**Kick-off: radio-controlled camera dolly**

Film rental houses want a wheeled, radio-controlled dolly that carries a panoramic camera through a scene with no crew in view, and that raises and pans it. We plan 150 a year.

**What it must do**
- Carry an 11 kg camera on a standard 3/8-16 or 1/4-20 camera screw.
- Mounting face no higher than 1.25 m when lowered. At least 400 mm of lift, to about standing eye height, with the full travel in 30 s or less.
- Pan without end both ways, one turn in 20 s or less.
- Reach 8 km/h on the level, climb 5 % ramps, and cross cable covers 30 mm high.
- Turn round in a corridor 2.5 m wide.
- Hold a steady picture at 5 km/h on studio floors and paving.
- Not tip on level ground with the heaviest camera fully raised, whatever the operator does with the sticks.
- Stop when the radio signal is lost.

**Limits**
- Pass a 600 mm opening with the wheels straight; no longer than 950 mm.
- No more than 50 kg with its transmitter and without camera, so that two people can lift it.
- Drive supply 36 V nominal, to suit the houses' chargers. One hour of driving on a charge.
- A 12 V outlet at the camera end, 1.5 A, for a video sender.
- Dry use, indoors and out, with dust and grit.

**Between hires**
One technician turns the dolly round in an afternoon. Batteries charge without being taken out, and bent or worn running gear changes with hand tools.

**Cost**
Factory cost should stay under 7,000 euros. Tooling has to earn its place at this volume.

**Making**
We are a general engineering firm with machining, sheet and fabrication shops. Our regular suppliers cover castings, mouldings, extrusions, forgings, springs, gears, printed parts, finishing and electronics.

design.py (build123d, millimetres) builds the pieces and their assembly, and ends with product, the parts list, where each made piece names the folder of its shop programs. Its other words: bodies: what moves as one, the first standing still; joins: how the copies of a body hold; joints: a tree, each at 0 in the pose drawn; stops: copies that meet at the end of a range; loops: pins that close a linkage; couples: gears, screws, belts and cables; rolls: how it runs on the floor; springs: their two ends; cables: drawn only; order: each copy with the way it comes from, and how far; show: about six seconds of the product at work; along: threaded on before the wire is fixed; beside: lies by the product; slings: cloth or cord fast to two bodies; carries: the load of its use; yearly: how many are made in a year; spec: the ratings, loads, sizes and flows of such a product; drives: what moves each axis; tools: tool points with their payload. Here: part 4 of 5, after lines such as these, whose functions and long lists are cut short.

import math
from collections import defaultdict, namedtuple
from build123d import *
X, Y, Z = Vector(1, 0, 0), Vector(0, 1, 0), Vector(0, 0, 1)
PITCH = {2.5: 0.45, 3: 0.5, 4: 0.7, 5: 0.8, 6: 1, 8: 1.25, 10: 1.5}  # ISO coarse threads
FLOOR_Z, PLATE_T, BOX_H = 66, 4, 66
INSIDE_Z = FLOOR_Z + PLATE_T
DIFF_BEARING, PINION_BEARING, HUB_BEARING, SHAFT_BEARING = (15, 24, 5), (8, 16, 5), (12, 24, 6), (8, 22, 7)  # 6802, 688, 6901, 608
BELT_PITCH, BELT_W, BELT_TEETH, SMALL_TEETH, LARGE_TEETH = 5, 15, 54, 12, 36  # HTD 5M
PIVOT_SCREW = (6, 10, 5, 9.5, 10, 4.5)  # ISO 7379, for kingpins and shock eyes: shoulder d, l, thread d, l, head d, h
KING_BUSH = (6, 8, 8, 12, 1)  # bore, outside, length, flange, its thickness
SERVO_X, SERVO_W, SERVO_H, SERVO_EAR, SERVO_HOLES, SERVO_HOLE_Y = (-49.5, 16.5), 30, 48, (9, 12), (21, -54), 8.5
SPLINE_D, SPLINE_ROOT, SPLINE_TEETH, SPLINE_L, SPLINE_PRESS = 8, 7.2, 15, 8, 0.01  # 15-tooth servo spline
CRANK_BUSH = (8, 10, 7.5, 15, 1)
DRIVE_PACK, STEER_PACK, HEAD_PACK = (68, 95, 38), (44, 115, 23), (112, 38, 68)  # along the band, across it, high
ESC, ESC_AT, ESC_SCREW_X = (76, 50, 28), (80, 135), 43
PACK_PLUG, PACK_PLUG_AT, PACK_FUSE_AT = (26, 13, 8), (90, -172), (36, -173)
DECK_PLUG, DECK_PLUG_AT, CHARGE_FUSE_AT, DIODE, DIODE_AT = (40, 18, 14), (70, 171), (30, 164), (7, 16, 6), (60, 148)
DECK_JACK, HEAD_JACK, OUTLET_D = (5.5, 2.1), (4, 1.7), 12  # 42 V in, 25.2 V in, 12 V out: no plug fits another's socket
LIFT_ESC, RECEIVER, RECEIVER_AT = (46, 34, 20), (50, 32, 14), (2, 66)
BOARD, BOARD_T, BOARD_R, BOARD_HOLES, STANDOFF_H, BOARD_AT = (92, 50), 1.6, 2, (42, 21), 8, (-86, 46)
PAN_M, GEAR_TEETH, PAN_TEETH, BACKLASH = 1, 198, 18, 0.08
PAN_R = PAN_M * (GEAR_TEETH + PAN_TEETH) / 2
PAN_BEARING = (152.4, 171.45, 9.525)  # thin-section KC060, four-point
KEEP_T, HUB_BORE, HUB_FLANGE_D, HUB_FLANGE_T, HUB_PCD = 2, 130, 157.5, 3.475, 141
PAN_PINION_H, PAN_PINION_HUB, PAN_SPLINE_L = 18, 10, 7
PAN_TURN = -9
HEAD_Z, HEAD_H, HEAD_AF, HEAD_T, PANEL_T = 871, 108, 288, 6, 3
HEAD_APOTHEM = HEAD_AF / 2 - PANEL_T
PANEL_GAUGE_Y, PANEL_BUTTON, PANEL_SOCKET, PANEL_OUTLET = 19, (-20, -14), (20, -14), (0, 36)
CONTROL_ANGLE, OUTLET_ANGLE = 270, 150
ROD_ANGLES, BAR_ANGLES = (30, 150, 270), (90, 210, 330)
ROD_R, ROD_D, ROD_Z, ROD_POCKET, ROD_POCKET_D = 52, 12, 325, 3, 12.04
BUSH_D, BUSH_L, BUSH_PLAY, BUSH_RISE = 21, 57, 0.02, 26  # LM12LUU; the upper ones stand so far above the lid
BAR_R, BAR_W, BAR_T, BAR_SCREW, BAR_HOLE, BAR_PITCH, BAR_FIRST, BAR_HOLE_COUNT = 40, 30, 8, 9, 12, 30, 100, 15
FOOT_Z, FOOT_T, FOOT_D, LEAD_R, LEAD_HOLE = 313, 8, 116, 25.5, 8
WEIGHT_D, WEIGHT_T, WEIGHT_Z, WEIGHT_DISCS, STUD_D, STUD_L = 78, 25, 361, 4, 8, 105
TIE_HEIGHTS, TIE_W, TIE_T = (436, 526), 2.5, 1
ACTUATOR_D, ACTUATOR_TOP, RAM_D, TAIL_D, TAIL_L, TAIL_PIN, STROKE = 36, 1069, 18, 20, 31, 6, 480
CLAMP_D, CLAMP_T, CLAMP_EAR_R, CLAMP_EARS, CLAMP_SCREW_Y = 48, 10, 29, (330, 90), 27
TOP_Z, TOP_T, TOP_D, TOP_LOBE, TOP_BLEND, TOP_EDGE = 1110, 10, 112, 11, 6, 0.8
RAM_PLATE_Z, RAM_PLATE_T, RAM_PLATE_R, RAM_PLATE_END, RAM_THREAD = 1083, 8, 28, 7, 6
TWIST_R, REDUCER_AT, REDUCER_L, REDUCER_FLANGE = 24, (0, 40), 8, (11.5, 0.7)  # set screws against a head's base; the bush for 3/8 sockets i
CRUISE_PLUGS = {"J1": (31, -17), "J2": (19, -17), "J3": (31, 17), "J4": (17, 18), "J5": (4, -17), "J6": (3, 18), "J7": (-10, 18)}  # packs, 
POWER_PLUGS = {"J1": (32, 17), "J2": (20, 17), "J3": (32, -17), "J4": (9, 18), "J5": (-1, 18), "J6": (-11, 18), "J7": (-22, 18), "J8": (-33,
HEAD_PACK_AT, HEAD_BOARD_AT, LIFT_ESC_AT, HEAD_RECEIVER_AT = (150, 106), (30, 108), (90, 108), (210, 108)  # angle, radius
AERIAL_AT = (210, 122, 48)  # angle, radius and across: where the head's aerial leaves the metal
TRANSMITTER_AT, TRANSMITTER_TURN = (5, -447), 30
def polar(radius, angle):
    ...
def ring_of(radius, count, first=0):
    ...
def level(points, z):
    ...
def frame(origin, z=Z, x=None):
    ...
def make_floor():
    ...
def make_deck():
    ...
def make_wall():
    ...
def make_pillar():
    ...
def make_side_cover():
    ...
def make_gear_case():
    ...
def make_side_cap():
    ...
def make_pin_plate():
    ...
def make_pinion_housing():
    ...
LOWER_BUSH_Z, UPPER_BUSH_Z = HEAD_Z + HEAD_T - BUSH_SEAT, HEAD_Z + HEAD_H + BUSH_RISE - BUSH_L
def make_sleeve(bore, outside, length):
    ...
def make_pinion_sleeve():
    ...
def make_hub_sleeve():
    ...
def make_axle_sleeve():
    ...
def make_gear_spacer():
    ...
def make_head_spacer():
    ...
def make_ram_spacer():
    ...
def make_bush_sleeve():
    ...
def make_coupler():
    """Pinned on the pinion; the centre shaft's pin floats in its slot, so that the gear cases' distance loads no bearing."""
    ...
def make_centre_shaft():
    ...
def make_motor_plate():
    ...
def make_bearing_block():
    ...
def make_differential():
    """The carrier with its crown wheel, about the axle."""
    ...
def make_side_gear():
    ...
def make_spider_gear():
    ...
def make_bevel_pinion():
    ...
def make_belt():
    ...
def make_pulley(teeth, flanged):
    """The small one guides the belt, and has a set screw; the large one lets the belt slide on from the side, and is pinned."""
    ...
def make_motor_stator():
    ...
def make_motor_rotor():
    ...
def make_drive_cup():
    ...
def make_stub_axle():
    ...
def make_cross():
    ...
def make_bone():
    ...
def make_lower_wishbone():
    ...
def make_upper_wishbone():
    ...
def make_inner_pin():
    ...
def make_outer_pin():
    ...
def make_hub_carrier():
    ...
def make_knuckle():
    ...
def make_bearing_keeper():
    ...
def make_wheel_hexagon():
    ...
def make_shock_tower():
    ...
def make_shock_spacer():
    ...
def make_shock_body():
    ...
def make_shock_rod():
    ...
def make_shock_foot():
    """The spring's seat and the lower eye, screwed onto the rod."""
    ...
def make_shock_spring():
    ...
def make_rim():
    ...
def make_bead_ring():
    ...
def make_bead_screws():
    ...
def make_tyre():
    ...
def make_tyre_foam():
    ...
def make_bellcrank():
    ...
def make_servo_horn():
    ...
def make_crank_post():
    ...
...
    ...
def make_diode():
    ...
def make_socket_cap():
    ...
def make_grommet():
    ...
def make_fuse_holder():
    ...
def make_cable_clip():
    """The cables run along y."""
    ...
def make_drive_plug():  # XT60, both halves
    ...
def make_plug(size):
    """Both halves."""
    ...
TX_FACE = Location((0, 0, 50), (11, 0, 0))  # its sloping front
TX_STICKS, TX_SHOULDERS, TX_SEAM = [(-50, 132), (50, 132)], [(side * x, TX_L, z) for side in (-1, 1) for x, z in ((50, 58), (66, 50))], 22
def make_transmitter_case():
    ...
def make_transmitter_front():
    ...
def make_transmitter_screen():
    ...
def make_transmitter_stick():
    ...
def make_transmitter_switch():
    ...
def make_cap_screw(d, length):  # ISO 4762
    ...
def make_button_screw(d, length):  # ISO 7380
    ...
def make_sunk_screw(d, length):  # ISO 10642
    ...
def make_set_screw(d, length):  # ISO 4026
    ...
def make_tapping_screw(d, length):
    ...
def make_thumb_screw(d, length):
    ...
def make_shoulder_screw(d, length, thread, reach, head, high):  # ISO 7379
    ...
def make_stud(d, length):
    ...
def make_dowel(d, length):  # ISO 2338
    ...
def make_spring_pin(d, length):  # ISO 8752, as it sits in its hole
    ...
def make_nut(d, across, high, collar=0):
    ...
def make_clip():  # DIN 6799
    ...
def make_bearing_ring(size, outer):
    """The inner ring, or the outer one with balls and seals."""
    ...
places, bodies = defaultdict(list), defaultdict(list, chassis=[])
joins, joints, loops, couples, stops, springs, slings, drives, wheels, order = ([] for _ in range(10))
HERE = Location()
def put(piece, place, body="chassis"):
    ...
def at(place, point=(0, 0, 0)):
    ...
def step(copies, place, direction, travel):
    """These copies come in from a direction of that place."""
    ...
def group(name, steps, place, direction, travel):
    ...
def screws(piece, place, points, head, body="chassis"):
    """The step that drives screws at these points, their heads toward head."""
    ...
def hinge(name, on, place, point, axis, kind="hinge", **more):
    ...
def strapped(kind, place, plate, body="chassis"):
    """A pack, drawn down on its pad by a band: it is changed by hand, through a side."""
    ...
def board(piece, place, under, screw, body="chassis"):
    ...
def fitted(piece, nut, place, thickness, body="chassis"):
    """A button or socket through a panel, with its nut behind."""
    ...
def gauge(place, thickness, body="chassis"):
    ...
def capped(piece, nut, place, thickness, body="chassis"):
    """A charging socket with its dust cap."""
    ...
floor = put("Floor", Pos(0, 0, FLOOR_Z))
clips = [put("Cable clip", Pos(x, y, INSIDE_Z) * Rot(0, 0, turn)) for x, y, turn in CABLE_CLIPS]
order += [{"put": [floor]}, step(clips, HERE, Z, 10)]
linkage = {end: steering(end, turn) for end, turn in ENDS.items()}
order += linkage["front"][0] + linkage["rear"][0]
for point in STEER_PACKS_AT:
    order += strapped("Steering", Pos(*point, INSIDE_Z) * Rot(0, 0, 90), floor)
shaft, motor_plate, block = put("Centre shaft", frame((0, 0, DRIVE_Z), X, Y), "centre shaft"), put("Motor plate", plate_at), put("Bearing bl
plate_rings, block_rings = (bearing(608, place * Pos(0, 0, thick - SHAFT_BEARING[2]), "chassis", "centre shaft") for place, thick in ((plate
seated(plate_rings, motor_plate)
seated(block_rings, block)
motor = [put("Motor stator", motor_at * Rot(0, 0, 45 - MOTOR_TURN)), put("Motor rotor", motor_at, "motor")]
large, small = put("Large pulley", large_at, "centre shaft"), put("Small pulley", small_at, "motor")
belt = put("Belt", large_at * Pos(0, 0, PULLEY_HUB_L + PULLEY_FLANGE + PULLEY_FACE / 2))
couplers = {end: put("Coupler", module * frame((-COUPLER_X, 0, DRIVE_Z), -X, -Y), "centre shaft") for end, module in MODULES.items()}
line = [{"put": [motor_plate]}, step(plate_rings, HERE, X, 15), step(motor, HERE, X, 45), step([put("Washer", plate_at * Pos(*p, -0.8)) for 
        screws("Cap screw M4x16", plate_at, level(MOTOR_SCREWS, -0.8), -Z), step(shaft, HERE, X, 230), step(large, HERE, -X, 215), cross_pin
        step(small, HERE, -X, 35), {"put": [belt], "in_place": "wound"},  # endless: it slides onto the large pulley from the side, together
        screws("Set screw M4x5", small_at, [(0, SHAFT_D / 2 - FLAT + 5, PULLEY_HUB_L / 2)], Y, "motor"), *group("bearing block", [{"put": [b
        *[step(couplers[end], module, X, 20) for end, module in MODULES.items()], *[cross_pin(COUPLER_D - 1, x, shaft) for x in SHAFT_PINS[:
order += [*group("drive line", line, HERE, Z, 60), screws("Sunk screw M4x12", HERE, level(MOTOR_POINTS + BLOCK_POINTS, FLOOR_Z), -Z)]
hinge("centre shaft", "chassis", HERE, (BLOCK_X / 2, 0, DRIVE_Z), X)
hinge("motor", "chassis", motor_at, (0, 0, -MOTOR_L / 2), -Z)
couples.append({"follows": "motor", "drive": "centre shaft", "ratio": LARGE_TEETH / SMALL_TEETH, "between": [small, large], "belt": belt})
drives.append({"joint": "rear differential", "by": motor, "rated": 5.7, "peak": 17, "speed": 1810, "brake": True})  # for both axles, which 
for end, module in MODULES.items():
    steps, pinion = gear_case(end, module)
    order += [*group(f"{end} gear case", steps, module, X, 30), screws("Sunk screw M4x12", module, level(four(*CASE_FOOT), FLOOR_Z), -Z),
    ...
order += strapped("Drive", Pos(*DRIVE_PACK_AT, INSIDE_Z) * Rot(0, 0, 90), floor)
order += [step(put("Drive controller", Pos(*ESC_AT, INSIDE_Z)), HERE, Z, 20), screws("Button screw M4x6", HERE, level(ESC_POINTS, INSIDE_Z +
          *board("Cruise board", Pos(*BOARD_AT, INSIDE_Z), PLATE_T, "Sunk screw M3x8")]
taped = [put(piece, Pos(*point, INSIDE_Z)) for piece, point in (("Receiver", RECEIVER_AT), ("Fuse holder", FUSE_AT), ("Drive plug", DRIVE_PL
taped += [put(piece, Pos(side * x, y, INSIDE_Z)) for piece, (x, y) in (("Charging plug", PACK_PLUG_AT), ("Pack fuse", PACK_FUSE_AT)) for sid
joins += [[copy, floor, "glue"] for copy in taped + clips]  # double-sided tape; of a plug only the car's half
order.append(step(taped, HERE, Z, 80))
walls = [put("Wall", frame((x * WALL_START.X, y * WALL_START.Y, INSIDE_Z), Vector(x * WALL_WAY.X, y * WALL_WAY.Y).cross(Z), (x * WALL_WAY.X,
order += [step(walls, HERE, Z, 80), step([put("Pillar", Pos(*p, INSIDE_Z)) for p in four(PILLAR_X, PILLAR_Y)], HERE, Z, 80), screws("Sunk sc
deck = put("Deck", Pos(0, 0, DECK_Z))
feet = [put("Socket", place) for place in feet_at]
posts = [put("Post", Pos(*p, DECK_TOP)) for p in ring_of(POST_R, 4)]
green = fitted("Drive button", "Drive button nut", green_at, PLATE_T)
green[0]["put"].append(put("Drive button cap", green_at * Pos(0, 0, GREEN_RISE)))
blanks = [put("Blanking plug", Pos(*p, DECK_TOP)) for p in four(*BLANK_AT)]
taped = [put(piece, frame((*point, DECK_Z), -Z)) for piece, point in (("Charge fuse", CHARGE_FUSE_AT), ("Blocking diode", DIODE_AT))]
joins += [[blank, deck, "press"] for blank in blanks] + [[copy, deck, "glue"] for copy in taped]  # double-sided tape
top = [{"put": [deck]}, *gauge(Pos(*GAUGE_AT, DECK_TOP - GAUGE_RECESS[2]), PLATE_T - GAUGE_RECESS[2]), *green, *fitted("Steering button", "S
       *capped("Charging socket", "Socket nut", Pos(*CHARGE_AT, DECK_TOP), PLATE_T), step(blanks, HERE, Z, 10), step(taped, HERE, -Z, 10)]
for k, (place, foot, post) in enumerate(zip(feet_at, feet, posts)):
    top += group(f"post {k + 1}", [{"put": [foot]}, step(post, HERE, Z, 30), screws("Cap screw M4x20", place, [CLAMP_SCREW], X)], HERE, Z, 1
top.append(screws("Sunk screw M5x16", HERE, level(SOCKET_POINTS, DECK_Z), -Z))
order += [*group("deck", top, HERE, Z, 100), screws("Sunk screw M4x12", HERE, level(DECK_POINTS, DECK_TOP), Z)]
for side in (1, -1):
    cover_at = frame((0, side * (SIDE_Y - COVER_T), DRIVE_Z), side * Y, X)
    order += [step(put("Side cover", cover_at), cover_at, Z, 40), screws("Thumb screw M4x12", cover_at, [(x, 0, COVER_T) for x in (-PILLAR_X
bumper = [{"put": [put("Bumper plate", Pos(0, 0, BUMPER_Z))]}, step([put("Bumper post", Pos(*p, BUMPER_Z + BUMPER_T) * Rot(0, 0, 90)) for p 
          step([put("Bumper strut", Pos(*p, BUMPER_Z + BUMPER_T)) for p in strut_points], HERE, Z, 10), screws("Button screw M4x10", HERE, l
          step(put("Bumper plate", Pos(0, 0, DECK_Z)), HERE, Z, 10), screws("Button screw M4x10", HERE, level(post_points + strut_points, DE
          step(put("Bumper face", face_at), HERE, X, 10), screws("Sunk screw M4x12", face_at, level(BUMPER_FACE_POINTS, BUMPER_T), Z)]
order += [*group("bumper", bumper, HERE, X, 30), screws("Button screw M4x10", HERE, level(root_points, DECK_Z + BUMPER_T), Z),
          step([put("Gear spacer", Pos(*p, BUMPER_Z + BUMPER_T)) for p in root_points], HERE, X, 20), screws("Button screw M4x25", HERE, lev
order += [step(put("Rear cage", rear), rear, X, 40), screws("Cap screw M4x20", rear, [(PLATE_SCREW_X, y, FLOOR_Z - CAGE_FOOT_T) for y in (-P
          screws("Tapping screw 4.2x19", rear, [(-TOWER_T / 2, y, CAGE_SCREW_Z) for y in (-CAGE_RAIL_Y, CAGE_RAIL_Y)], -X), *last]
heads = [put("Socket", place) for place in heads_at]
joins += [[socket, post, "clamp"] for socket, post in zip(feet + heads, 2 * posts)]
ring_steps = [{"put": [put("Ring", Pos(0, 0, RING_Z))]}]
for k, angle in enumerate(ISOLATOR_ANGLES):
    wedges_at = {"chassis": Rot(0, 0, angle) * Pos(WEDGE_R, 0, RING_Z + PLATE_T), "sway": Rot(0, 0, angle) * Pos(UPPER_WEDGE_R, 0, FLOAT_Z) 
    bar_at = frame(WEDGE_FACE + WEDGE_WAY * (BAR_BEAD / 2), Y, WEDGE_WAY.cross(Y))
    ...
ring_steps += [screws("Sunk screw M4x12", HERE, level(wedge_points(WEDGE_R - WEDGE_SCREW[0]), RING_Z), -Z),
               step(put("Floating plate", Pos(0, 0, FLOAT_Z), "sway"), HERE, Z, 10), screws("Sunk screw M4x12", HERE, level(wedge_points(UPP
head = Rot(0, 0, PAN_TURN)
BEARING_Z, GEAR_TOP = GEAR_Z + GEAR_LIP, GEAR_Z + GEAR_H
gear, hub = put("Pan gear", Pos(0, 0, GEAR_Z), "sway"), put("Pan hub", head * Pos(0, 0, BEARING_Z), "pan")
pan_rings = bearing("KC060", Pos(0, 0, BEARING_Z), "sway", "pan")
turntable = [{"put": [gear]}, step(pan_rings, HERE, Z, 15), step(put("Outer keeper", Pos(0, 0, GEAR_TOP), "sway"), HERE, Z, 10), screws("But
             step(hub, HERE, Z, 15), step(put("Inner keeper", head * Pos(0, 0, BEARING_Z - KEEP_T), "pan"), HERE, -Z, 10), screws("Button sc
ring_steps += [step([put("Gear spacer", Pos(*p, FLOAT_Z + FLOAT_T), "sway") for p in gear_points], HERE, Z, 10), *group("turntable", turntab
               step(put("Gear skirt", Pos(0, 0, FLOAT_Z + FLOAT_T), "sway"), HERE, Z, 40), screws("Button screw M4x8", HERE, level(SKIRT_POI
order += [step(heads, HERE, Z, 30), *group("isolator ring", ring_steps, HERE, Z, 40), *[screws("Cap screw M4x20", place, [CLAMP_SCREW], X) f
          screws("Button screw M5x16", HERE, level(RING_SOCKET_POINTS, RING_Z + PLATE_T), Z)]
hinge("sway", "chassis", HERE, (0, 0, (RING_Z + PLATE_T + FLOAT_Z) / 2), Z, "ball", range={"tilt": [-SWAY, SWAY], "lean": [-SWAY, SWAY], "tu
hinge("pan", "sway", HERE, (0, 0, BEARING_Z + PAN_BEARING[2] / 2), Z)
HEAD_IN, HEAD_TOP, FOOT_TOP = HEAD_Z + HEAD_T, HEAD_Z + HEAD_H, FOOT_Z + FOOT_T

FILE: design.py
head_floor, lid = put("Head floor", head * Pos(0, 0, HEAD_Z), "pan"), put("Lid", head * Pos(0, 0, HEAD_TOP - HEAD_T), "pan")
actuator = [put("Actuator", head * Pos(0, 0, FOOT_TOP) * Rot(0, 0, BAR_ANGLES[1] + 90), "pan"), put("Actuator ram", head * Pos(0, 0, FOOT_TOP), "lift")]
tail_at = head * Rot(0, 0, BAR_ANGLES[1] + 90) * frame((20, 0, FOOT_Z - TAIL_PIN / 2), X)
tail_pin = put("Spring pin 6x40", tail_at, "pan")
joins.append([tail_pin, actuator[0], "press"])
servo_at = head * Rot(0, 0, PAN_SERVO_ANGLE) * frame((PAN_R, 0, HEAD_IN - SERVO_EAR[0]), -Z, Y)
MESH = ((PAN_TURN + PAN_SERVO_ANGLE) * GEAR_TEETH / 360 % 1 - 0.5) * 360 / PAN_TEETH  # turns the pinion into the gear's nearest gap
pinion_at = head * Rot(0, 0, PAN_SERVO_ANGLE) * Pos(PAN_R, 0, HEAD_IN - SERVO_EAR[0] - SPLINE_L + PAN_SPLINE_L - PAN_PINION_H) * Rot(0, 0, 180 + MESH)
PINION_SEAT = PAN_PINION_H - PAN_SPLINE_L
pan_servo = [put("Pan servo", servo_at, "pan"), put("Pan servo output", pinion_at * frame((0, 0, PINION_SEAT + SPLINE_L), -Z, X), "pan pinion")]
pan_pinion = put("Pan pinion", pinion_at, "pan pinion")
joins.append([pan_pinion, pan_servo[1], "press"])
hinge("pan pinion", "pan", servo_at, (0, 0, 0), -Z)
couples.append({"follows": "pan pinion", "drive": "pan", "ratio": GEAR_TEETH / PAN_TEETH, "between": [pan_pinion, gear]})
drives.append({"joint": "pan", "by": pan_servo, "rated": 25, "peak": 50, "speed": 27})
foot_plate = put("Foot plate", head * Pos(0, 0, FOOT_Z), "pan")
grommets = [put("Grommet", head * Pos(*point, z), "pan") for point, z in ((LEAD_POINT, HEAD_IN), (AERIAL_POINT, HEAD_IN), (LEAD_POINT, FOOT_TOP))]
joins += [[grommet, plate, "press"] for grommet, plate in zip(grommets, (head_floor, head_floor, foot_plate))]
lower_bushes, bush_sleeves, upper_bushes, housings = ([put(piece, head * Rot(0, 0, a) * Pos(ROD_R, 0, z), "pan") for a in ROD_ANGLES]
                                                      for piece, z in (("Ball bush", LOWER_BUSH_Z), ("Bush sleeve", LOWER_BUSH_Z + BUSH_L), ("Ball bush", UPPER_BUSH_Z), ("Bush housing", HEAD_IN)))
joins += [[bush, housing, "glue"] for bush, housing in zip(lower_bushes + upper_bushes, 2 * housings)]  # retaining compound; the lower bush centres its housing on the floor's seat
bars = [put("Column bar", head * Rot(0, 0, a - 90) * Pos(0, BAR_R - BAR_T / 2, FOOT_TOP), "pan") for a in BAR_ANGLES]
ties = [put("Cable tie", head * Rot(0, 0, BAR_ANGLES[1] - 90) * Pos(0, 0, z), "pan") for z in TIE_HEIGHTS]
joins += [[tie, bars[1], "tie"] for tie in ties]
column = [{"put": [head_floor]}, step(lower_bushes, HERE, Z, 10), step(housings, HERE, Z, 60), screws("Sunk screw M3x12", head, level(BUSH_POINTS, HEAD_Z), -Z, "pan"),
          step(bush_sleeves, HERE, Z, 50), step(upper_bushes, HERE, Z, 30), step(bars, HERE, -Z, 10), screws("Sunk screw M4x16", head, level(BAR_POINTS, HEAD_IN), Z, "pan"),
          step(foot_plate, HERE, -Z, 10), step(grommets, HERE, Z, 10), screws("Button screw M4x18", head, level(BAR_POINTS, FOOT_Z), -Z, "pan"), {"put": ties, "in_place": "tied"},
          step(actuator, HERE, Z, 620), step(tail_pin, tail_at, Z, 45), step(pan_servo, HERE, Z, 25), screws("Cap screw M4x8", head, level(PAN_SERVO_POINTS, HEAD_IN + SERVO_EAR[1] - SERVO_EAR[0]), Z, "pan"),
          step(pan_pinion, HERE, -Z, 15), step(put("Washer", pinion_at * Pos(0, 0, PINION_SEAT) * Rot(180, 0, 0), "pan pinion"), HERE, -Z, 15), screws("Button screw M4x8", pinion_at, [(0, 0, PINION_SEAT - 0.8)], -Z, "pan pinion")]


def on_floor(angle, radius):
    """A place on the head's floor, its x along the nearest side and its y inward."""
    return head * Rot(0, 0, angle) * Pos(radius, 0, HEAD_IN) * Rot(0, 0, 90)


taped = [put("Lift controller", on_floor(*LIFT_ESC_AT), "pan"), put("Receiver", on_floor(*HEAD_RECEIVER_AT), "pan")]
joins += [[copy, head_floor, "glue"] for copy in taped]  # double-sided tape
column += [*board("Power board", on_floor(*HEAD_BOARD_AT), HEAD_T, "Sunk screw M3x10", "pan"), *strapped("Head", on_floor(*HEAD_PACK_AT), head_floor, "pan"), step(taped, HERE, Z, 10)]
hub_points = ring_of(HUB_PCD / 2, 6)
order += [step([put("Head spacer", head * Pos(*p, GEAR_TOP + HUB_FLANGE_T), "pan") for p in hub_points], HERE, Z, 10), *group("column", column, HERE, Z, 600), screws("Cap screw M4x25", head, level(hub_points, HEAD_IN), Z, "pan")]
panels_at = [head * Rot(0, 0, a) * frame((HEAD_APOTHEM, 0, HEAD_Z + HEAD_H / 2), X, Y) for a in PANEL_ANGLES]
for angle, place in zip(PANEL_ANGLES, panels_at):
    outside = place * Pos(0, 0, PANEL_T)
    if angle == CONTROL_ANGLE:
        controls = [{"put": [put("Control panel", place, "pan")]}, *gauge(outside * Pos(0, PANEL_GAUGE_Y), PANEL_T, "pan"), *fitted("Head button", "Head button nut", outside * Pos(*PANEL_BUTTON), PANEL_T, "pan"),
                    *capped("Head socket", "Head socket nut", outside * Pos(*PANEL_SOCKET), PANEL_T, "pan")]
        order += group("control panel", controls, place, Z, 40)
    elif angle == OUTLET_ANGLE:
        order += group("outlet panel", [{"put": [put("Outlet panel", place, "pan")]}, *fitted("Video outlet", "Video outlet nut", outside * Pos(*PANEL_OUTLET), PANEL_T, "pan")], place, Z, 30)
    else:
        order.append(step(put("Panel", place, "pan"), place, Z, 20))
    order.append(screws("Sunk screw M3x8", outside, level(PANEL_ROWS[0], 0), Z, "pan"))
clamp = put("Actuator clamp", head * Pos(0, 0, HEAD_TOP), "pan")
joins.append([clamp, actuator[0], "clamp"])
order += [step(lid, HERE, Z, 150), screws("Sunk screw M3x12", head, level(BUSH_POINTS, HEAD_TOP), Z, "pan"), *[screws("Sunk screw M3x8", place, level(PANEL_ROWS[1], PANEL_T), Z, "pan") for place in panels_at], step(clamp, HERE, Z, 115),
          screws("Cap screw M4x16", head, [(CLAMP_LUG, -CLAMP_SCREW_Y - 1, HEAD_TOP + CLAMP_T / 2)], X, "pan"), screws("Cap screw M5x16", head, level(CLAMP_POINTS, HEAD_TOP + CLAMP_T), Z, "pan"),
          step(put("Ram plate", head * Pos(0, 0, RAM_PLATE_Z), "lift"), HERE, Z, 10), screws("Cap screw M6x20", HERE, [(0, 0, RAM_PLATE_Z + RAM_PLATE_T)], Z, "lift"),
          step([put("Ram spacer", head * Pos(*p, RAM_PLATE_Z + RAM_PLATE_T), "lift") for p in RAM_POINTS], HERE, Z, 10)]
carriage = [{"put": [put("Top plate", head * Pos(0, 0, TOP_Z), "lift")]}, screws("Set screw M4x8", head, level(TWIST_POINTS, TOP_Z + TOP_T - 8), -Z, "lift"),
            step(put("Reducer bush", head * frame((*REDUCER_AT, TOP_Z), -Z), "lift"), HERE, -Z, 20),
            step([put("Guide rod", head * Pos(*p, ROD_Z), "lift") for p in ROD_POINTS], HERE, -Z, 10), screws("Sunk screw M6x20", head, level(ROD_POINTS, TOP_Z + TOP_T), Z, "lift")]
order += [*group("carriage", carriage, HERE, Z, 780), screws("Sunk screw M4x35", head, level(RAM_POINTS, TOP_Z + TOP_T), Z, "lift"),
          step(put("Camera adapter", Pos(0, 0, TOP_Z + ADAPTER_Z), "lift"), HERE, Z, 20)]
for angle in BAR_ANGLES:
    stack_at = head * Rot(0, 0, angle) * frame((BAR_R, 0, WEIGHT_Z), X, Y)
    discs = [put("Weight", stack_at * Pos(0, 0, WEIGHT_T * k), "pan") for k in range(WEIGHT_DISCS)]
    stack = [{"put": [put("Stud M8x105", stack_at * Pos(0, 0, STUD_L - BAR_T), "pan")]}, *[step(disc, stack_at, Z, STUD_L) for disc in discs]]
    order += group(f"weights at {angle}", stack, stack_at, Z, 15)
hinge("lift", "pan", HERE, (0, 0, HEAD_TOP), Z, "slide", range=[0, STROKE])
drives.append({"joint": "lift", "by": actuator, "rated": 300, "peak": 450, "speed": 20, "brake": True})  # it has no brake: its lead screw locks itself

FREEDOMS = [joint["name"] for joint in joints if joint["name"].endswith(("suspension", "steering", "rear differential"))]
for joint in joints:
    if joint["name"] in FREEDOMS:
        joint["after"] = {name: 0 for name in FREEDOMS if name != joint["name"]}

radio_at = Pos(*TRANSMITTER_AT, 0) * Rot(0, 0, TRANSMITTER_TURN)
radio = [put("Transmitter", radio_at), put("Transmitter front", radio_at * TX_FACE), put("Transmitter screen", radio_at * TX_FACE), *[put("Transmitter stick", radio_at * TX_FACE * Pos(*p)) for p in TX_STICKS],
         *[put("Transmitter switch", radio_at * TX_FACE * Pos(side * x, 175, 0)) for side in (-1, 1) for x in (52, 68)], *[put("Transmitter switch", radio_at * frame(p, Y)) for p in TX_SHOULDERS]]
order.append(step(radio, HERE, -Y, 100))


def lead(d, colour, body, place, points):
    """A cable that runs smoothly through the points."""
    path = [Vector(at(place, p)) for p in points]
    runs = [(b - a).normalized() for a, b in zip(path, path[1:])]
    ways = [runs[0], *[(a + b).normalized() for a, b in zip(runs, runs[1:])], runs[-1]]
    return {"d": d, "finish": f"{colour} rubber", "through": [[body, tuple(p), tuple(w)] for p, w in zip(path, ways)]}


def in_car(d, colour, *points):
    return lead(d, colour, "chassis", HERE, points)


def in_head(d, colour, *points):
    return lead(d, colour, "pan", head, points)


def twin(inside, d, gap, *points):
    """A red wire through the points, and a black one beside it."""
    return [inside(d, "red", *points), inside(d, "black", *[Vector(p) + Vector(gap) for p in points])]


def alongside(points, offset):
    """The points of a wire that runs so far to the right of these."""
    path = [Vector(p) for p in points]
    return [p + (after - before).cross(Z).normalized() * offset for before, p, after in zip(path[:1] + path, path, path[1:] + path[-1:])]


PACK_LEADS = {"red": [(21, -173, 74), (12, -172, 74), (3, -165, 73.5)], "black": [(77, -169, 74), (68, -166.5, 73), (52, -164.3, 72.5), (20, -164.3, 72.5), (8, -162, 73)]}
STEERING_LOOM = [(0, -155, 73), (0, -140, 73), (0, -125, 73), (-8, -112, 73), (-24, -100, 73), (-31, -80, 73), (-32, -56, 73), (-42, -40, 73), (-58, -30, 73), (-64, -16, 73), (-64, -5, 73), (-64, 4, 73.5), (-63, 13, 80)]


def cruise_plug(name):
    """The last two points of a cable that comes down into a socket of the cruise board."""
    x, y = BOARD_AT[0] + CRUISE_PLUGS[name][0], BOARD_AT[1] + CRUISE_PLUGS[name][1]
    return (x, y, INSIDE_Z + 28), (x, y, INSIDE_Z + STANDOFF_H + BOARD_T)


def power_plug(name, toward_plus=0):
    x, y = spot(*HEAD_BOARD_AT, POWER_PLUGS[name][0] + toward_plus, -POWER_PLUGS[name][1])
    return (x, y, HEAD_IN + 30), (x, y, HEAD_IN + STANDOFF_H + BOARD_T)


def around(radius, height, *angles):
    return [(*polar(radius, a), HEAD_IN + height) for a in angles]


def on_panel(point, back):
    return point[0], back - HEAD_APOTHEM, HEAD_Z + HEAD_H / 2 + point[1]


# A single black, grey, white or orange cable has all the cores of its plug
# Each rail has its own pack and its own button, which cuts that rail's drives. Switching the transmitter off stops all drives at once, by the receivers' failsafe.
# 36 V rail: drive pack, its plug, 20 A fuse, green button, drive controller (17 A peak); from it three phases and one lead for Hall sensors and brake to the motor.
#   The deck's socket charges the pack through a blocking diode and a 3 A fuse; the deck's gauge hangs on the switched side. All the deck's wires end in one plug, behind a side cover.
# 6 V rail: two NiMH packs, each through its white plug and a 10 A fuse to a diode of its own on the cruise board, small button; from the board both steering servos (3.5 A stalled each),
#   the receiver (50 mA), and the lead to the drive controller, throttle out and speed back. The board's gyroscope, accelerometer and processor run on its 3.3 V regulator;
#   they hold starting, braking and cornering to 1.5 m/s2, less what a slope takes, and build cornering up at 1 m/s2 a second, so that a change of lock doesn't rock the dolly over.
# 24 V rail: head pack, power board (10 A fuse), head button, lift controller (2 A, 5 A peak), actuator with its own end switches.
#   The panel's socket charges the pack through a diode and a 3 A fuse on the board, whose converters give 6 V 5 A to pan servo (3.5 A stalled) and receiver, and 12 V 2 A to the video outlet.
# Plugs on the cruise board: packs JST VH 2, button JST NV 2, servos JST VH 3, receiver JST XH 3, drive controller JST PH 3
# Plugs on the power board: pack JST VH 2, button JST NV 2, lift controller XT30, gauge JST PH 2, charger Micro-Fit 2, video outlet JST XH 2, receiver JST XH 3, pan servo JST VH 3
cables = [
    *twin(in_car, 2.5, (0, 7, 0), (-34.5, 155, 78), (-24, 158, 76), (-11, 162, 74)),  # drive pack to its plug
    in_car(2.5, "red", (19, 162, 74), (25, 158, 74), (27, 145, 75), (27, 122, 76), (24, 113, 77), (15, 110, 77)),  # plug to fuse
    in_car(2.5, "red", (-15, 110, 77), (-22, 111, 78), (-28, 120, 83), (-22, 134, 88), (-6, 150, 89), (16, 166, 88), (36, 171, 82), (50, 171, 80)),  # fuse to deck plug

    in_car(2.5, "red", (90, 171, 80), (101, 171, 82), (109, 170, 93), (101, 167, 105), (70, 160, 106), (30, 154, 102), (8, 150, 96), (-2, 145, 99), (-3, 142, 110)),  # deck plug to green button
    in_car(2.5, "red", (3, 142, 110), (5, 142, 102), (16, 143, 99), (40, 146, 102), (70, 152, 103), (98, 159, 103), (107, 163, 93), (100, 165.5, 82), (90, 165.5, 80)),  # green button to deck plug
    in_car(2.5, "red", (50, 165.5, 80), (43, 165, 81), (34, 160, 84), (31, 152, 86), (35, 147, 86), (42, 147, 86)),  # deck plug to controller
    in_car(2.5, "black", (19, 169, 74), (27, 166, 75), (34, 157, 76), (42, 154, 76)),  # plug to controller, minus
    in_car(6, "black", (118, 120, 82), (128, 119, 80), (139, 108, 75), *[(141, y, 74.3) for y in (94, 78, -18, -34)], (146, -46, 78.5), (154, -52, 87.5), (156, -60, 96.5), (148, -68, 105), (134, -72, 108)),  # three phases
    in_car(3, "grey", (118, 114, 76), (127, 112, 74), (133, 104, 73), *[(134, y, 73.3) for y in (94, 78, -18, -33)], (138, -42, 80), (147, -48, 92), (151, -54, 105), (145, -60, 114.5), (134, -62, 118)),  # Hall sensors and brake
    in_car(1.5, "red", (32, 138, 121), (33, 135, 113), (43, 129, 112), (55, 127, 123), (60, 133, 132), (60, 140, 133)),  # charging socket to diode
    in_car(1.5, "red", (60, 156, 133), (59, 161, 132.5), (53, 164, 131), (45, 164, 130)),  # diode to charge fuse
    in_car(1.5, "red", (15, 164, 129), (7, 163, 127), (-5, 159, 117), (-9, 151, 106), (-7, 144, 104), (-3.3, 141, 110)),  # charge fuse to the button's fused terminal
    in_car(1.5, "black", (36, 138, 121), (38, 140, 112), (50, 148, 109), (80, 167, 110), (104, 176, 106), (110, 176.5, 89), (101, 176.5, 75), (90, 176.5, 74)),  # charging socket, minus, to deck plug
    in_car(1.5, "black", (50, 176.5, 74), (36, 176, 74), (27, 172, 74), (19, 170, 74)),  # deck plug, minus
    in_car(1.5, "red", (10, 88, 126), (11, 90, 116), (13, 104, 109), (14, 124, 108), (10, 137, 105), (3.3, 141, 110)),  # gauge to the button's switched terminal
    in_car(1.5, "black", (14, 88, 126), (15, 90, 116), (24, 104, 109), (35, 124, 107), (37, 135, 110), (36, 137.5, 121)),  # gauge to the socket's minus
    *[wire for side in (1, -1) for wire in twin(in_car, 2.2, (0, 0, -2.4), (side * 121, -162, 84), (side * 119, -168, 82), (side * 111, -172, 77), (side * 103, -172, 76))],  # steering packs to their plugs
    *[in_car(2.2, "red", (side * 77, -174, 75), (side * 64, -173.5, 75), (side * 51, -173, 75)) for side in (1, -1)],  # plugs to their fuses
    *[in_car(2.2, colour, *[(math.copysign(u, x), v, w) for u, v, w in PACK_LEADS[colour]], *alongside(STEERING_LOOM, x), *[(u + pin, v, w) for u, v, w in ((cruise_plug(plug)[0][0], 19, 96), *cruise_plug(plug))])
      for colour, x, plug, pin in (("black", 3.9, "J1", -2), ("red", 1.3, "J1", 2), ("red", -1.3, "J2", 2), ("black", -3.9, "J2", -2))],  # on to the cruise board, along the floor and under the belt
    in_car(3, "black", (0, 113, 110), (4, 114, 101), (20, 120, 103), (60, 136, 112), (98, 168, 115), (115, 175, 102), (106, 176.5, 83), (90, 176.5, 80)),  # small button to deck plug
    in_car(3, "black", (50, 176.5, 80), (38, 176, 84), (24, 169, 93), (20, 150, 92), (12, 124, 93), (-14, 98, 98), (-32, 80, 108), (-49, 67, 110), *cruise_plug("J3")),  # deck plug to cruise board
    in_car(3, "orange", (50.5, 68, 126), (30, 68, 124), (-20, 68, 120), (-58, 65, 117), *cruise_plug("J4")),  # front servo
    in_car(3, "orange", (-82, -53, 126), (-82, -30, 126), (-82, 16, 116), *cruise_plug("J5")),  # rear servo
    in_car(2.5, "orange", (19, 60, 78), (19, 60, 90), (4, 56, 104), (-40, 52, 112), (-74, 59, 112), *cruise_plug("J6")),  # receiver
    in_car(2, "white", (48, 110, 92), (44, 100, 98), (20, 76, 112), (-30, 75, 114), (-86, 72, 114), *cruise_plug("J7")),  # throttle and speed
    in_car(1.5, "black", (-23, 72, 76), (-32, 76, 74), (-48, 82, 72.5), (-150, 82, 72.5), (-170, 82, 72.5), (-185, 76, 72.5), (-198, 75, 73), (-208, 80, 73.5), (-214, 92, 74), (-207, 108, 75), (-196, 130, 76)),  # aerial, out of the metal box by the wall's notch
    *twin(in_head, 2, (1.2, -2, 0), (*spot(*HEAD_PACK_AT, -55, -15), HEAD_IN + 52), (*spot(*HEAD_PACK_AT, -66, -17), HEAD_IN + 52), *around(112, 52, 95, 70), *around(100, 44, 54), *power_plug("J1", 1.2)),  # head pack
    in_head(3, "black", on_panel(PANEL_BUTTON, 27), on_panel(PANEL_BUTTON, 38), *around(88, 50, 275, 305, 335, 5), *around(90, 50, 32), *power_plug("J2")),  # head button
    *twin(in_head, 2, (-1.2, 2, 0), (*spot(*LIFT_ESC_AT, -24, 6), HEAD_IN + 8), (*spot(*LIFT_ESC_AT, -33, 5), HEAD_IN + 12), *around(124, 34, 63), *around(128, 42, 52), *power_plug("J3", -1.2)),  # lift controller
    *twin(in_head, 1.5, (2, -1.5, 0), on_panel((0, PANEL_GAUGE_Y), 11), on_panel((0, PANEL_GAUGE_Y), 22), *around(100, 66, 288, 315, 345, 10), *around(94, 52, 29), *power_plug("J4", 1.2)),  # gauge
    in_head(3, "black", on_panel(PANEL_SOCKET, 16), on_panel(PANEL_SOCKET, 26), *around(98, 48, 296, 322, 350), *around(97, 48, 18), *power_plug("J5")),  # charging socket
    in_head(3, "black", *around(128, 84, OUTLET_ANGLE), *around(119, 84, OUTLET_ANGLE), *around(104, 84, 128, 100), *around(92, 78, 70), *around(86, 62, 42), *power_plug("J6")),  # video outlet
    in_head(2.5, "orange", (*spot(*HEAD_RECEIVER_AT, 17), HEAD_IN + 8), (*spot(*HEAD_RECEIVER_AT, 17), HEAD_IN + 22), *around(88, 50, 232), *around(76, 60, 260, 290, 320, 350), *around(86, 52, 11), *power_plug("J7")),  # receiver
    in_head(3, "orange", (*spot(PAN_SERVO_ANGLE, PAN_R, SERVO_X[1]), HEAD_IN + 32), (*spot(PAN_SERVO_ANGLE, PAN_R, SERVO_X[1] + 10), HEAD_IN + 34), *around(106, 42, 3), *power_plug("J8")),  # pan servo
    in_head(2, "white", (*spot(*HEAD_RECEIVER_AT, 17, -8), HEAD_IN + 8), (*spot(*HEAD_RECEIVER_AT, 17, -8), HEAD_IN + 20), *around(82, 34, 205), *around(76, 30, 180, 150, 120), *around(78, 14, 100),
            (*spot(*LIFT_ESC_AT, 6, -17), HEAD_IN + 9)),  # signal to the lift controller
    in_head(1.5, "black", (*spot(*HEAD_RECEIVER_AT, 25, 8), HEAD_IN + 9), (*spot(*HEAD_RECEIVER_AT, 38, 11), HEAD_IN + 14), *[(*AERIAL_POINT, z) for z in (HEAD_IN + 7, HEAD_IN + 2, HEAD_Z, HEAD_Z - 4)],
            *[(*spot(*AERIAL_AT[:2], across), HEAD_Z - 11) for across in (38, 10)]),  # aerial, under the head's floor
    in_head(3.5, "grey", (0, 0, FOOT_TOP - TAIL_L), (*polar(11, BAR_ANGLES[1]), FOOT_Z - 28), (*polar(LEAD_R - 2, BAR_ANGLES[1]), FOOT_Z - 19), *[(*LEAD_POINT, z) for z in (FOOT_Z - 6, FOOT_Z, FOOT_TOP + 20, HEAD_Z - 20, HEAD_IN + 3, HEAD_IN + 10)],
            *around(29, 36, 190), *around(29, 52, 150), *around(32, 52, 110), *around(52, 34, 88), *around(74, 13, 86), (*spot(*LIFT_ESC_AT, -6, -17), HEAD_IN + 9)),  # actuator
]


def copies(piece, shape):
    return [place * shape for place in places[piece]]


if __name__ == "__main__":
    assembly = Compound(children=[
        *copies("Floor", make_floor()),  # Floor
        *copies("Cable clip", make_cable_clip()),  # Cable clip
        *copies("Bellcrank", make_bellcrank()),  # Bellcrank
        *copies("Crank bush", make_flanged_bush(*CRANK_BUSH)),  # Crank bush
        *copies("Crank post", make_crank_post()),  # Crank post
        *copies("Sunk screw M4x10", make_sunk_screw(4, 10)),  # Sunk screw M4x10
        *copies("Large washer", make_sleeve(4.3, 12, 1)),  # Large washer
        *copies("Button screw M4x8", make_button_screw(4, 8)),  # Button screw M4x8
        *copies("Steering servo", make_servo_case()),  # Steering servo
        *copies("Steering servo output", make_servo_output()),  # Steering servo output
        *copies("Servo horn", make_servo_horn()),  # Servo horn
        *copies("Washer", make_sleeve(4.3, 9, 0.8)),  # Washer
        *copies("Servo block", make_servo_block()),  # Servo block
        *copies("Sunk screw M4x12", make_sunk_screw(4, 12)),  # Sunk screw M4x12
        *copies("Cap screw M4x12", make_cap_screw(4, 12)),  # Cap screw M4x12
        *copies("Drag link", make_drag_link()),  # Drag link
        *copies("Ball end", make_ball_end()),  # Ball end
        *copies("Ball", make_ball()),  # Ball
        *copies("Lock nut", make_nut(4, 7, 3.2)),  # Lock nut
        *copies("Button screw M4x18", make_button_screw(4, 18)),  # Button screw M4x18
        *copies("Steering pad", make_pad(STEER_PACK)),  # Steering pad
        *copies("Steering pack", make_pack(STEER_PACK)),  # Steering pack
        *copies("Steering band", make_band(STEER_PACK, PLATE_T)),  # Steering band
        *copies("Centre shaft", make_centre_shaft()),  # Centre shaft
        *copies("Motor plate", make_motor_plate()),  # Motor plate
        *copies("Bearing block", make_bearing_block()),  # Bearing block
        *copies("Bearing 608 outer ring", make_bearing_ring(SHAFT_BEARING, outer=True)),  # Bearing 608 outer ring
        *copies("Bearing 608 inner ring", make_bearing_ring(SHAFT_BEARING, outer=False)),  # Bearing 608 inner ring
        *copies("Motor stator", make_motor_stator()),  # Motor stator
        *copies("Motor rotor", make_motor_rotor()),  # Motor rotor
        *copies("Large pulley", make_pulley(LARGE_TEETH, flanged=False)),  # Large pulley
        *copies("Small pulley", make_pulley(SMALL_TEETH, flanged=True)),  # Small pulley
        *copies("Spring pin 3x24", make_spring_pin(3, 24)),  # Spring pin 3x24
        *copies("Spring pin 3x16", make_spring_pin(3, 16)),  # Spring pin 3x16
        *copies("Belt", make_belt()),  # Belt
        *copies("Cap screw M4x16", make_cap_screw(4, 16)),  # Cap screw M4x16
        *copies("Set screw M4x8", make_set_screw(4, 8)),  # Set screw M4x8
        *copies("Set screw M4x5", make_set_screw(4, 5)),  # Set screw M4x5
        *copies("Coupler", make_coupler()),  # Coupler
        *copies("Gear case", make_gear_case()),  # Gear case
        *copies("Differential", make_differential()),  # Differential
        *copies("Side gear", make_side_gear()),  # Side gear
        *copies("Spider gear", make_spider_gear()),  # Spider gear
        *copies("Side cap", make_side_cap()),  # Side cap
        *copies("Bearing 6802 outer ring", make_bearing_ring(DIFF_BEARING, outer=True)),  # Bearing 6802 outer ring
        *copies("Bearing 6802 inner ring", make_bearing_ring(DIFF_BEARING, outer=False)),  # Bearing 6802 inner ring
        *copies("Pin plate", make_pin_plate()),  # Pin plate
        *copies("Sunk screw M4x16", make_sunk_screw(4, 16)),  # Sunk screw M4x16
        *copies("Pinion housing", make_pinion_housing()),  # Pinion housing
        *copies("Bevel pinion", make_bevel_pinion()),  # Bevel pinion
        *copies("Bearing 688 outer ring", make_bearing_ring(PINION_BEARING, outer=True)),  # Bearing 688 outer ring
        *copies("Bearing 688 inner ring", make_bearing_ring(PINION_BEARING, outer=False)),  # Bearing 688 inner ring
        *copies("Pinion sleeve", make_pinion_sleeve()),  # Pinion sleeve
        *copies("Stub axle", make_stub_axle()),  # Stub axle
        *copies("Drive cup", make_drive_cup()),  # Drive cup
        *copies("Cross", make_cross()),  # Cross
        *copies("Bone", make_bone()),  # Bone
        *copies("Lower wishbone", make_lower_wishbone()),  # Lower wishbone
        *copies("Inner pin", make_inner_pin()),  # Inner pin
        *copies("Clip", make_clip()),  # Clip
        *copies("Upper wishbone", make_upper_wishbone()),  # Upper wishbone
        *copies("Knuckle", make_knuckle()),  # Knuckle
        *copies("Bearing 6901 outer ring", make_bearing_ring(HUB_BEARING, outer=True)),  # Bearing 6901 outer ring
        *copies("Bearing 6901 inner ring", make_bearing_ring(HUB_BEARING, outer=False)),  # Bearing 6901 inner ring
        *copies("Hub carrier", make_hub_carrier()),  # Hub carrier
        *copies("Kingpin bush", make_flanged_bush(*KING_BUSH)),  # Kingpin bush
        *copies("Hub sleeve", make_hub_sleeve()),  # Hub sleeve
        *copies("Axle sleeve", make_axle_sleeve()),  # Axle sleeve
        *copies("Bearing keeper", make_bearing_keeper()),  # Bearing keeper
        *copies("Button screw M3x8", make_button_screw(3, 8)),  # Button screw M3x8
        *copies("Shoulder screw", make_shoulder_screw(*PIVOT_SCREW)),  # Shoulder screw
        *copies("Bright shoulder screw", make_shoulder_screw(*PIVOT_SCREW)),  # Bright shoulder screw
        *copies("Outer pin", make_outer_pin()),  # Outer pin
        *copies("Wheel hexagon", make_wheel_hexagon()),  # Wheel hexagon
        *copies("Dowel 4x20", make_dowel(4, 20)),  # Dowel 4x20
        *copies("Shock body", make_shock_body()),  # Shock body
        *copies("Shock rod", make_shock_rod()),  # Shock rod
        *copies("Shock spring", make_shock_spring()),  # Shock spring
        *copies("Shock foot", make_shock_foot()),  # Shock foot
        *copies("Tie rod", make_tie_rod()),  # Tie rod
        *copies("Button screw M4x20", make_button_screw(4, 20)),  # Button screw M4x20
        *copies("Tyre", make_tyre()),  # Tyre
        *copies("Rim", make_rim()),  # Rim
        *copies("Tyre foam", make_tyre_foam()),  # Tyre foam
        *copies("Bead ring", make_bead_ring()),  # Bead ring
        *copies("Bead screws", make_bead_screws()),  # Bead screws
        *copies("Wheel nut", make_nut(10, 16, 8.4, 3)),  # Wheel nut
        *copies("Shock tower", make_shock_tower()),  # Shock tower
        *copies("Stud M5x25", make_stud(5, 25)),  # Stud M5x25
        *copies("Shock spacer", make_shock_spacer()),  # Shock spacer
        *copies("Cap screw M5x16", make_cap_screw(5, 16)),  # Cap screw M5x16
        *copies("Drive pad", make_pad(DRIVE_PACK)),  # Drive pad
        *copies("Drive pack", make_pack(DRIVE_PACK)),  # Drive pack
        *copies("Drive band", make_band(DRIVE_PACK, PLATE_T)),  # Drive band
        *copies("Drive controller", make_controller(ESC, ESC_SCREW_X)),  # Drive controller
        *copies("Button screw M4x6", make_button_screw(4, 6)),  # Button screw M4x6
        *copies("Standoff", make_nut(3, 5.5, STANDOFF_H)),  # Standoff
        *copies("Sunk screw M3x8", make_sunk_screw(3, 8)),  # Sunk screw M3x8
        *copies("Cruise board", make_cruise_board()),  # Cruise board
        *copies("Button screw M3x5", make_button_screw(3, 5)),  # Button screw M3x5
        *copies("Receiver", make_receiver()),  # Receiver
        *copies("Fuse holder", make_fuse_holder()),  # Fuse holder
        *copies("Charging plug", make_plug(PACK_PLUG)),  # Charging plug
        *copies("Pack fuse", make_fuse_holder()),  # Pack fuse
        *copies("Deck plug", make_plug(DECK_PLUG)),  # Deck plug
        *copies("Drive plug", make_drive_plug()),  # Drive plug
        *copies("Wall", make_wall()),  # Wall
        *copies("Pillar", make_pillar()),  # Pillar
        *copies("Deck", make_deck()),  # Deck
        *copies("Socket", make_socket()),  # Socket
        *copies("Sunk screw M5x16", make_sunk_screw(5, 16)),  # Sunk screw M5x16
        *copies("Gauge", make_gauge()),  # Gauge
        *copies("Blanking plug", make_blanking_plug()),  # Blanking plug
        *copies("Charge fuse", make_fuse_holder()),  # Charge fuse
        *copies("Blocking diode", make_diode()),  # Blocking diode
        *copies("Drive button", make_drive_button()),  # Drive button
        *copies("Drive button nut", make_nut(22, 25, 3)),  # Drive button nut
        *copies("Steering button", make_button(12)),  # Steering button
        *copies("Steering button nut", make_nut(12, 14, 2.5)),  # Steering button nut
        *copies("Charging socket", make_dc_socket(*DECK_JACK)),  # Charging socket
        *copies("Socket nut", make_nut(8, 10, 2)),  # Socket nut
        *copies("Socket cap", make_socket_cap()),  # Socket cap
        *copies("Drive button cap", make_button_cap(22)),  # Drive button cap
        *copies("Side cover", make_side_cover()),  # Side cover
        *copies("Thumb screw M4x12", make_thumb_screw(4, 12)),  # Thumb screw M4x12
        *copies("Bumper plate", make_bumper_plate()),  # Bumper plate
        *copies("Bumper post", make_bumper_post()),  # Bumper post
        *copies("Bumper strut", make_bumper_strut()),  # Bumper strut
        *copies("Button screw M4x10", make_button_screw(4, 10)),  # Button screw M4x10
        *copies("Bumper face", make_bumper_face()),  # Bumper face
        *copies("Gear spacer", make_gear_spacer()),  # Gear spacer
        *copies("Button screw M4x25", make_button_screw(4, 25)),  # Button screw M4x25
        *copies("Rear cage", make_rear_cage()),  # Rear cage
        *copies("Cap screw M4x20", make_cap_screw(4, 20)),  # Cap screw M4x20

        *copies("Tapping screw 4.2x19", make_tapping_screw(4.2, 19)),  # Tapping screw 4.2x19
        *copies("Post", make_post()),  # Post
        *copies("Ring", make_ring()),  # Ring
        *copies("Rope bar", make_rope_bar()),  # Rope bar
        *copies("Rope", make_rope()),  # Rope
        *copies("Wedge", make_wedge()),  # Wedge
        *copies("Button screw M5x16", make_button_screw(5, 16)),  # Button screw M5x16
        *copies("Floating plate", make_floating_plate()),  # Floating plate
        *copies("Pan gear", make_pan_gear()),  # Pan gear
        *copies("Pan hub", make_pan_hub()),  # Pan hub
        *copies("Bearing KC060 outer ring", make_bearing_ring(PAN_BEARING, outer=True)),  # Bearing KC060 outer ring
        *copies("Bearing KC060 inner ring", make_bearing_ring(PAN_BEARING, outer=False)),  # Bearing KC060 inner ring
        *copies("Outer keeper", make_outer_keeper()),  # Outer keeper
        *copies("Inner keeper", make_inner_keeper()),  # Inner keeper
        *copies("Gear skirt", make_gear_skirt()),  # Gear skirt
        *copies("Cap screw M4x25", make_cap_screw(4, 25)),  # Cap screw M4x25
        *copies("Head floor", make_head_floor()),  # Head floor
        *copies("Lid", make_lid()),  # Lid
        *copies("Actuator", make_actuator_body()),  # Actuator
        *copies("Actuator ram", make_actuator_ram()),  # Actuator ram
        *copies("Spring pin 6x40", make_spring_pin(6, 40)),  # Spring pin 6x40
        *copies("Pan servo", make_servo_case()),  # Pan servo
        *copies("Pan servo output", make_servo_output()),  # Pan servo output
        *copies("Pan pinion", make_pan_pinion()),  # Pan pinion
        *copies("Foot plate", make_foot_plate()),  # Foot plate
        *copies("Grommet", make_grommet()),  # Grommet
        *copies("Column bar", make_column_bar()),  # Column bar
        *copies("Ball bush", make_ball_bush()),  # Ball bush
        *copies("Bush sleeve", make_bush_sleeve()),  # Bush sleeve
        *copies("Bush housing", make_bush_housing()),  # Bush housing
        *copies("Sunk screw M3x12", make_sunk_screw(3, 12)),  # Sunk screw M3x12
        *copies("Cable tie", make_cable_tie()),  # Cable tie
        *copies("Cap screw M4x8", make_cap_screw(4, 8)),  # Cap screw M4x8
        *copies("Lift controller", make_controller(LIFT_ESC)),  # Lift controller
        *copies("Sunk screw M3x10", make_sunk_screw(3, 10)),  # Sunk screw M3x10
        *copies("Power board", make_power_board()),  # Power board
        *copies("Head pad", make_pad(HEAD_PACK)),  # Head pad
        *copies("Head pack", make_pack(HEAD_PACK)),  # Head pack
        *copies("Head band", make_band(HEAD_PACK, HEAD_T)),  # Head band
        *copies("Video outlet", make_video_outlet()),  # Video outlet
        *copies("Video outlet nut", make_nut(OUTLET_D, 14, 2.5)),  # Video outlet nut
        *copies("Head socket", make_dc_socket(*HEAD_JACK)),  # Head socket
        *copies("Head socket nut", make_nut(8, 10, 2)),  # Head socket nut
        *copies("Head spacer", make_head_spacer()),  # Head spacer
        *copies("Panel", make_panel()),  # Panel
        *copies("Control panel", make_control_panel()),  # Control panel
        *copies("Outlet panel", make_outlet_panel()),  # Outlet panel
        *copies("Head button", make_stop_button()),  # Head button
        *copies("Head button nut", make_nut(16, 18, 3)),  # Head button nut
        *copies("Ram spacer", make_ram_spacer()),  # Ram spacer
        *copies("Actuator clamp", make_actuator_clamp()),  # Actuator clamp
        *copies("Ram plate", make_ram_plate()),  # Ram plate
        *copies("Cap screw M6x20", make_cap_screw(6, 20)),  # Cap screw M6x20
        *copies("Top plate", make_top_plate()),  # Top plate
        *copies("Guide rod", make_guide_rod()),  # Guide rod
        *copies("Sunk screw M6x20", make_sunk_screw(6, 20)),  # Sunk screw M6x20
        *copies("Sunk screw M4x35", make_sunk_screw(4, 35)),  # Sunk screw M4x35
        *copies("Camera adapter", make_camera_adapter()),  # Camera adapter
        *copies("Reducer bush", make_reducer_bush()),  # Reducer bush
        *copies("Weight", make_weight()),  # Weight
        *copies("Stud M8x105", make_stud(STUD_D, STUD_L)),  # Stud M8x105
        *copies("Transmitter", make_transmitter_case()),  # Transmitter
        *copies("Transmitter front", make_transmitter_front()),  # Transmitter front
        *copies("Transmitter screen", make_transmitter_screen()),  # Transmitter screen
        *copies("Transmitter stick", make_transmitter_stick()),  # Transmitter stick
        *copies("Transmitter switch", make_transmitter_switch()),  # Transmitter switch
    ])

ALUMINIUM, BLACK = "aluminium 6061-T6", "black anodised"


def made(names, material=ALUMINIUM, finish=BLACK, **more):
    return {name: {"folder": name.lower().replace(" ", "_"), "material": material, "finish": finish, **more} for name in names.split(", ")}


def unit(name, material, finish, **grams):
    """The pieces of one bought unit, each with its mass."""
    return {piece.replace("_", " "): {"bought": name, "material": material, "finish": finish, "grams": g} for piece, g in grams.items()}


def thread(d, start, end, male=False, pitch=None):
    return {"male": male, "d": d, "pitch": pitch or PITCH[d], "from": list(start), "to": list(end)}


STANDARDS = {"Cap screw": "ISO4762", "Button screw": "ISO7380", "Sunk screw": "ISO10642", "Set screw": "ISO4026", "Tapping screw": "TAPPING", "Stud": "ROD", "Dowel": "ISO2338"}
pieces = {name: {"bought": f"{STANDARDS[kind]} {size}", "finish": "blackened steel"} for name in places for kind, _, size in [name.rpartition(" ")] if kind in STANDARDS}
pieces |= {f"Bearing {number} {ring} ring": {"bought": f"BEARING {number}"} for number in (6802, 688, 6901, 608) for ring in ("outer", "inner")}
pieces |= {"Wheel nut": {"bought": "ISO7040 M10", "finish": "zinc steel"}, "Lock nut": {"bought": "ISO4032 M4"}, "Washer": {"bought": "ISO7089 M4"}, "Clip": {"bought": "DIN6799 4", "finish": "blackened steel"}}
pieces |= made("Floor, Deck, Wall, Pillar, Side cover, Gear case, Side cap, Pin plate, Pinion housing, Motor plate, Bearing block, Lower wishbone, Upper wishbone, Hub carrier, Knuckle, Bearing keeper, Wheel hexagon, "
               "Shock tower, Shock spacer, Bellcrank, Servo horn, Servo block, Bumper plate, Bumper face, Bumper post, Bumper strut, Post, Socket, Ring, Floating plate, Wedge, Rope bar, Pan gear, Pan hub, Inner keeper, "
               "Head floor, Lid, Panel, Control panel, Outlet panel, Bush housing, Column bar, Foot plate, Top plate, Ram plate, Actuator clamp")
pieces |= made("Gear spacer, Head spacer, Ram spacer, Outer keeper, Pinion sleeve, Hub sleeve, Bush sleeve", finish="aluminium")
pieces |= made("Coupler, Crank post, Axle sleeve", "free-cutting steel 11SMnPb30", "blackened steel") | made("Weight", "mild steel S235", "blackened steel")
pieces |= made("Inner pin, Outer pin", "stainless steel 303", "stainless steel") | made("Centre shaft", "hardened shaft steel", "ground steel") | made("Tie rod, Drag link", "stainless steel 304", "stainless steel") | made("Pan pinion, Camera adapter", "stainless steel 303", "stainless steel")
pieces |= made("Guide rod", "hardened shaft steel", "chrome") | made("Shock spring", "spring steel", "blackened steel") | made("Rear cage, Gear skirt", "PA12", "black plastic") | made("Cruise board, Power board", "FR4", "green plastic")
pieces |= unit("model-car bevel differential gearbox 1/5, crown wheel module 1.25, 43 teeth", "hardened steel", "blackened steel", Differential=185, Side_gear=22, Spider_gear=5)
pieces |= unit("model-car bevel pinion module 1.25, 13 teeth, shaft 8", "hardened steel", "blackened steel", Bevel_pinion=25)
pieces |= unit("model-car half shaft 1/5 with two cross joints, 144 between centres, stub axle 12", "hardened steel", "blackened steel", Drive_cup=30, Cross=4, Bone=45, Stub_axle=56)
pieces |= unit("oil shock absorber 1/5, 149 between eyes, stroke 25, threaded collar, thick oil for 730 N s/m", "aluminium", BLACK, Shock_body=46, Shock_rod=9, Shock_foot=12)
pieces |= unit("beadlock wheel 1/5, road tyre 160 x 80, hexagon 24", "PA6", "black plastic", Rim=190, Bead_ring=20, Bead_screws=6, Tyre=290, Tyre_foam=25)
pieces |= unit("ball end M4 with flanged ball", "PA6", "black plastic", Ball_end=1.2, Ball=2.5)
pieces |= unit("brushless motor 57 mm, 36 V 200 W, 3000 rpm, 0.64 N m, Hall sensors, spring-applied brake 0.3 N m 6 W", "aluminium", BLACK, Motor_stator=1050, Motor_rotor=380)
pieces |= unit("servo 1/5 scale, 6 V, 55 kg cm, metal gears, 3.5 A stalled", "aluminium", "black plastic", Steering_servo=140, Steering_servo_output=20)
pieces |= unit("servo 1/5 scale, turns on and on, 6 V, 55 kg cm, 50 rpm, metal gears, 3.5 A stalled", "aluminium", "black plastic", Pan_servo=140, Pan_servo_output=20)
pieces |= unit("tubular linear actuator 36 mm, 24 V 2 A, 300 N, 20 mm/s, stroke 480, self-locking lead screw, end switches", "aluminium", "aluminium", Actuator=1250, Actuator_ram=400)
pieces |= unit("thin section bearing 152.4 x 171.45 x 9.525, four-point", "bearing steel", "ground steel", Bearing_KC060_outer_ring=170, Bearing_KC060_inner_ring=110)
pieces |= unit("linear ball bush 12 x 21 x 57, long, LM12LUU, 657 N", "bearing steel", "ground steel", Ball_bush=80)
pieces |= unit("timing belt HTD 5M, 15 wide, endless, 270 long, 54 teeth", "rubber", "black rubber", Belt=16)
pieces |= unit("timing pulley HTD 5M, 36 teeth, 15 mm belt, without flanges, bore 8, cross-drilled", "aluminium 6061", "aluminium", Large_pulley=120) | unit("timing pulley HTD 5M, 12 teeth, 15 mm belt, bore 8", "aluminium 6061", "aluminium", Small_pulley=13)
pieces |= unit("shoulder screw 6 x 10, M5, ISO 7379, 12.9", "alloy steel 12.9", "blackened steel", Shoulder_screw=5.9) | unit("shoulder screw 6 x 10, M5, ISO 7379, stainless", "stainless steel 304", "stainless steel", Bright_shoulder_screw=5.9)
for d, length, kilonewtons, grams in ((6, 40, 26.04, 5.289), (3, 24, 6.32, 0.8), (3, 16, 6.32, 0.528)):
    pieces[f"Spring pin {d}x{length}"] = unit(f"slotted spring pin ISO 8752 {d} x {length}, heavy duty, {kilonewtons} kN", "spring steel", "blackened steel", pin=grams)["pin"]
pieces |= unit("flanged plastic bush 8 x 10 x 7.5", "acetal (POM)", "grey plastic", Crank_bush=0.4) | unit("large washer ISO 7093 M4", "zinc steel", "zinc steel", Large_washer=0.8)
pieces |= unit("flanged plastic bush 6 x 8 x 8", "acetal (POM)", "grey plastic", Kingpin_bush=0.3) | unit("rubber cable bush for an 8 mm hole", "rubber", "black rubber", Grommet=0.4)
pieces |= unit("hexagon standoff M3 x 8, brass", "brass", "brass", Standoff=1.3) | {"Thumb screw M4x12": unit("knurled thumb screw M4 x 12, head 10", "steel", "blackened steel", screw=4)["screw"]}
pieces |= unit("stainless wire rope 5 mm, 7 x 7", "stainless wire rope", "stainless steel", Rope=25) | unit("cable tie 2.5 x 160, nylon, 80 N", "PA6", "black plastic", Cable_tie=0.4)
pieces |= unit("lithium battery pack 36 V 2.6 Ah, 10 cells, with protection board and thermistor", "lithium cells", "blue plastic", Drive_pack=520)
pieces |= unit("NiMH battery pack 6 V 4.6 Ah, 5 sub-C cells", "NiMH cells", "green plastic", Steering_pack=340)
pieces |= unit("lithium battery pack 24 V 4 Ah, 12 cells, with protection board and thermistor", "lithium cells", "blue plastic", Head_pack=600)
for kind in ("Drive", "Steering", "Head"):
    pieces |= unit(f"foam pad 3 mm, adhesive on one side, for the {kind.lower()} pack", "foam", "black rubber", **{f"{kind}_pad": 2})
pieces |= unit("hook-and-loop battery strap 20 x 300", "webbing", "black plastic", Drive_band=6) | unit("hook-and-loop battery strap 20 x 200", "webbing", "black plastic", Steering_band=4)
pieces |= unit("hook-and-loop battery strap 20 x 450", "webbing", "black plastic", Head_band=9)
pieces |= unit("battery plug XT60, keyed, 30 A", "PA6", "yellow plastic", Drive_plug=7) | unit("self-adhesive cable clip 14 x 7", "PA6", "black plastic", Cable_clip=0.6)
pieces |= unit("brushless speed controller 36 V 20 A, Hall inputs, braking, speed output, output for a holding brake", "aluminium", "aluminium", Drive_controller=170) | unit("brushed speed controller 24 V 10 A, reversing", "aluminium", "aluminium", Lift_controller=45)
pieces |= unit("radio receiver 2.4 GHz, 12 channels, 6 V 50 mA, failsafe", "ABS", "black plastic", Receiver=15) | unit("two-pole battery plug, 15 A", "PA6", "white plastic", Charging_plug=4)
for amps, name in ((20, "Fuse_holder"), (10, "Pack_fuse"), (3, "Charge_fuse")):
    pieces |= unit(f"blade fuse 58 V {amps} A in its holder", "PA6", "black plastic", **{name: 12})
pieces |= unit("six-pole plug, keyed and latching, 20 A a pole", "PA6", "black plastic", Deck_plug=14) | unit("blocking diode 100 V 5 A, Schottky, in an insulating sleeve", "PA6", "black plastic", Blocking_diode=2)
pieces |= unit("blanking plug for a 10 mm hole", "rubber", "black rubber", Blanking_plug=0.5) | unit("flanged tripod reducer bush, 1/4-20 inside and 3/8-16 outside", "stainless steel 303", "stainless steel", Reducer_bush=2.7)
pieces |= unit("battery charge display 12 to 48 V", "ABS", "black plastic", Gauge=14)
pieces |= unit("latching metal push switch 22 mm, green, 48 V 20 A", "stainless steel 304", "stainless steel", Drive_button=38, Drive_button_cap=1, Drive_button_nut=4)
pieces |= unit("latching metal push switch 12 mm, 12 V 10 A", "stainless steel 304", "stainless steel", Steering_button=9, Steering_button_nut=1.3)
pieces |= unit("stop switch 16 mm, red mushroom head 30 mm, pushed off and turned on, 36 V 10 A", "PA6", "black plastic", Head_button=22, Head_button_nut=2.4)
pieces |= unit("DC panel socket 5.5 x 2.1, 3 A", "nickel brass", "nickel", Charging_socket=4, Socket_nut=0.6) | unit("DC panel socket 4.0 x 1.7, 3 A", "nickel brass", "nickel", Head_socket=4, Head_socket_nut=0.6)

pieces |= unit("two-pole keyed round panel socket, 12 mm, 5 A", "nickel brass", "nickel", Video_outlet=8, Video_outlet_nut=1.3) | unit("dust cap for a DC socket", "rubber", "black rubber", Socket_cap=0.5)
pieces |= unit("radio transmitter 2.4 GHz, 12 channels", "ABS", "black plastic", Transmitter=780, Transmitter_front=110, Transmitter_screen=40, Transmitter_stick=6, Transmitter_switch=2)
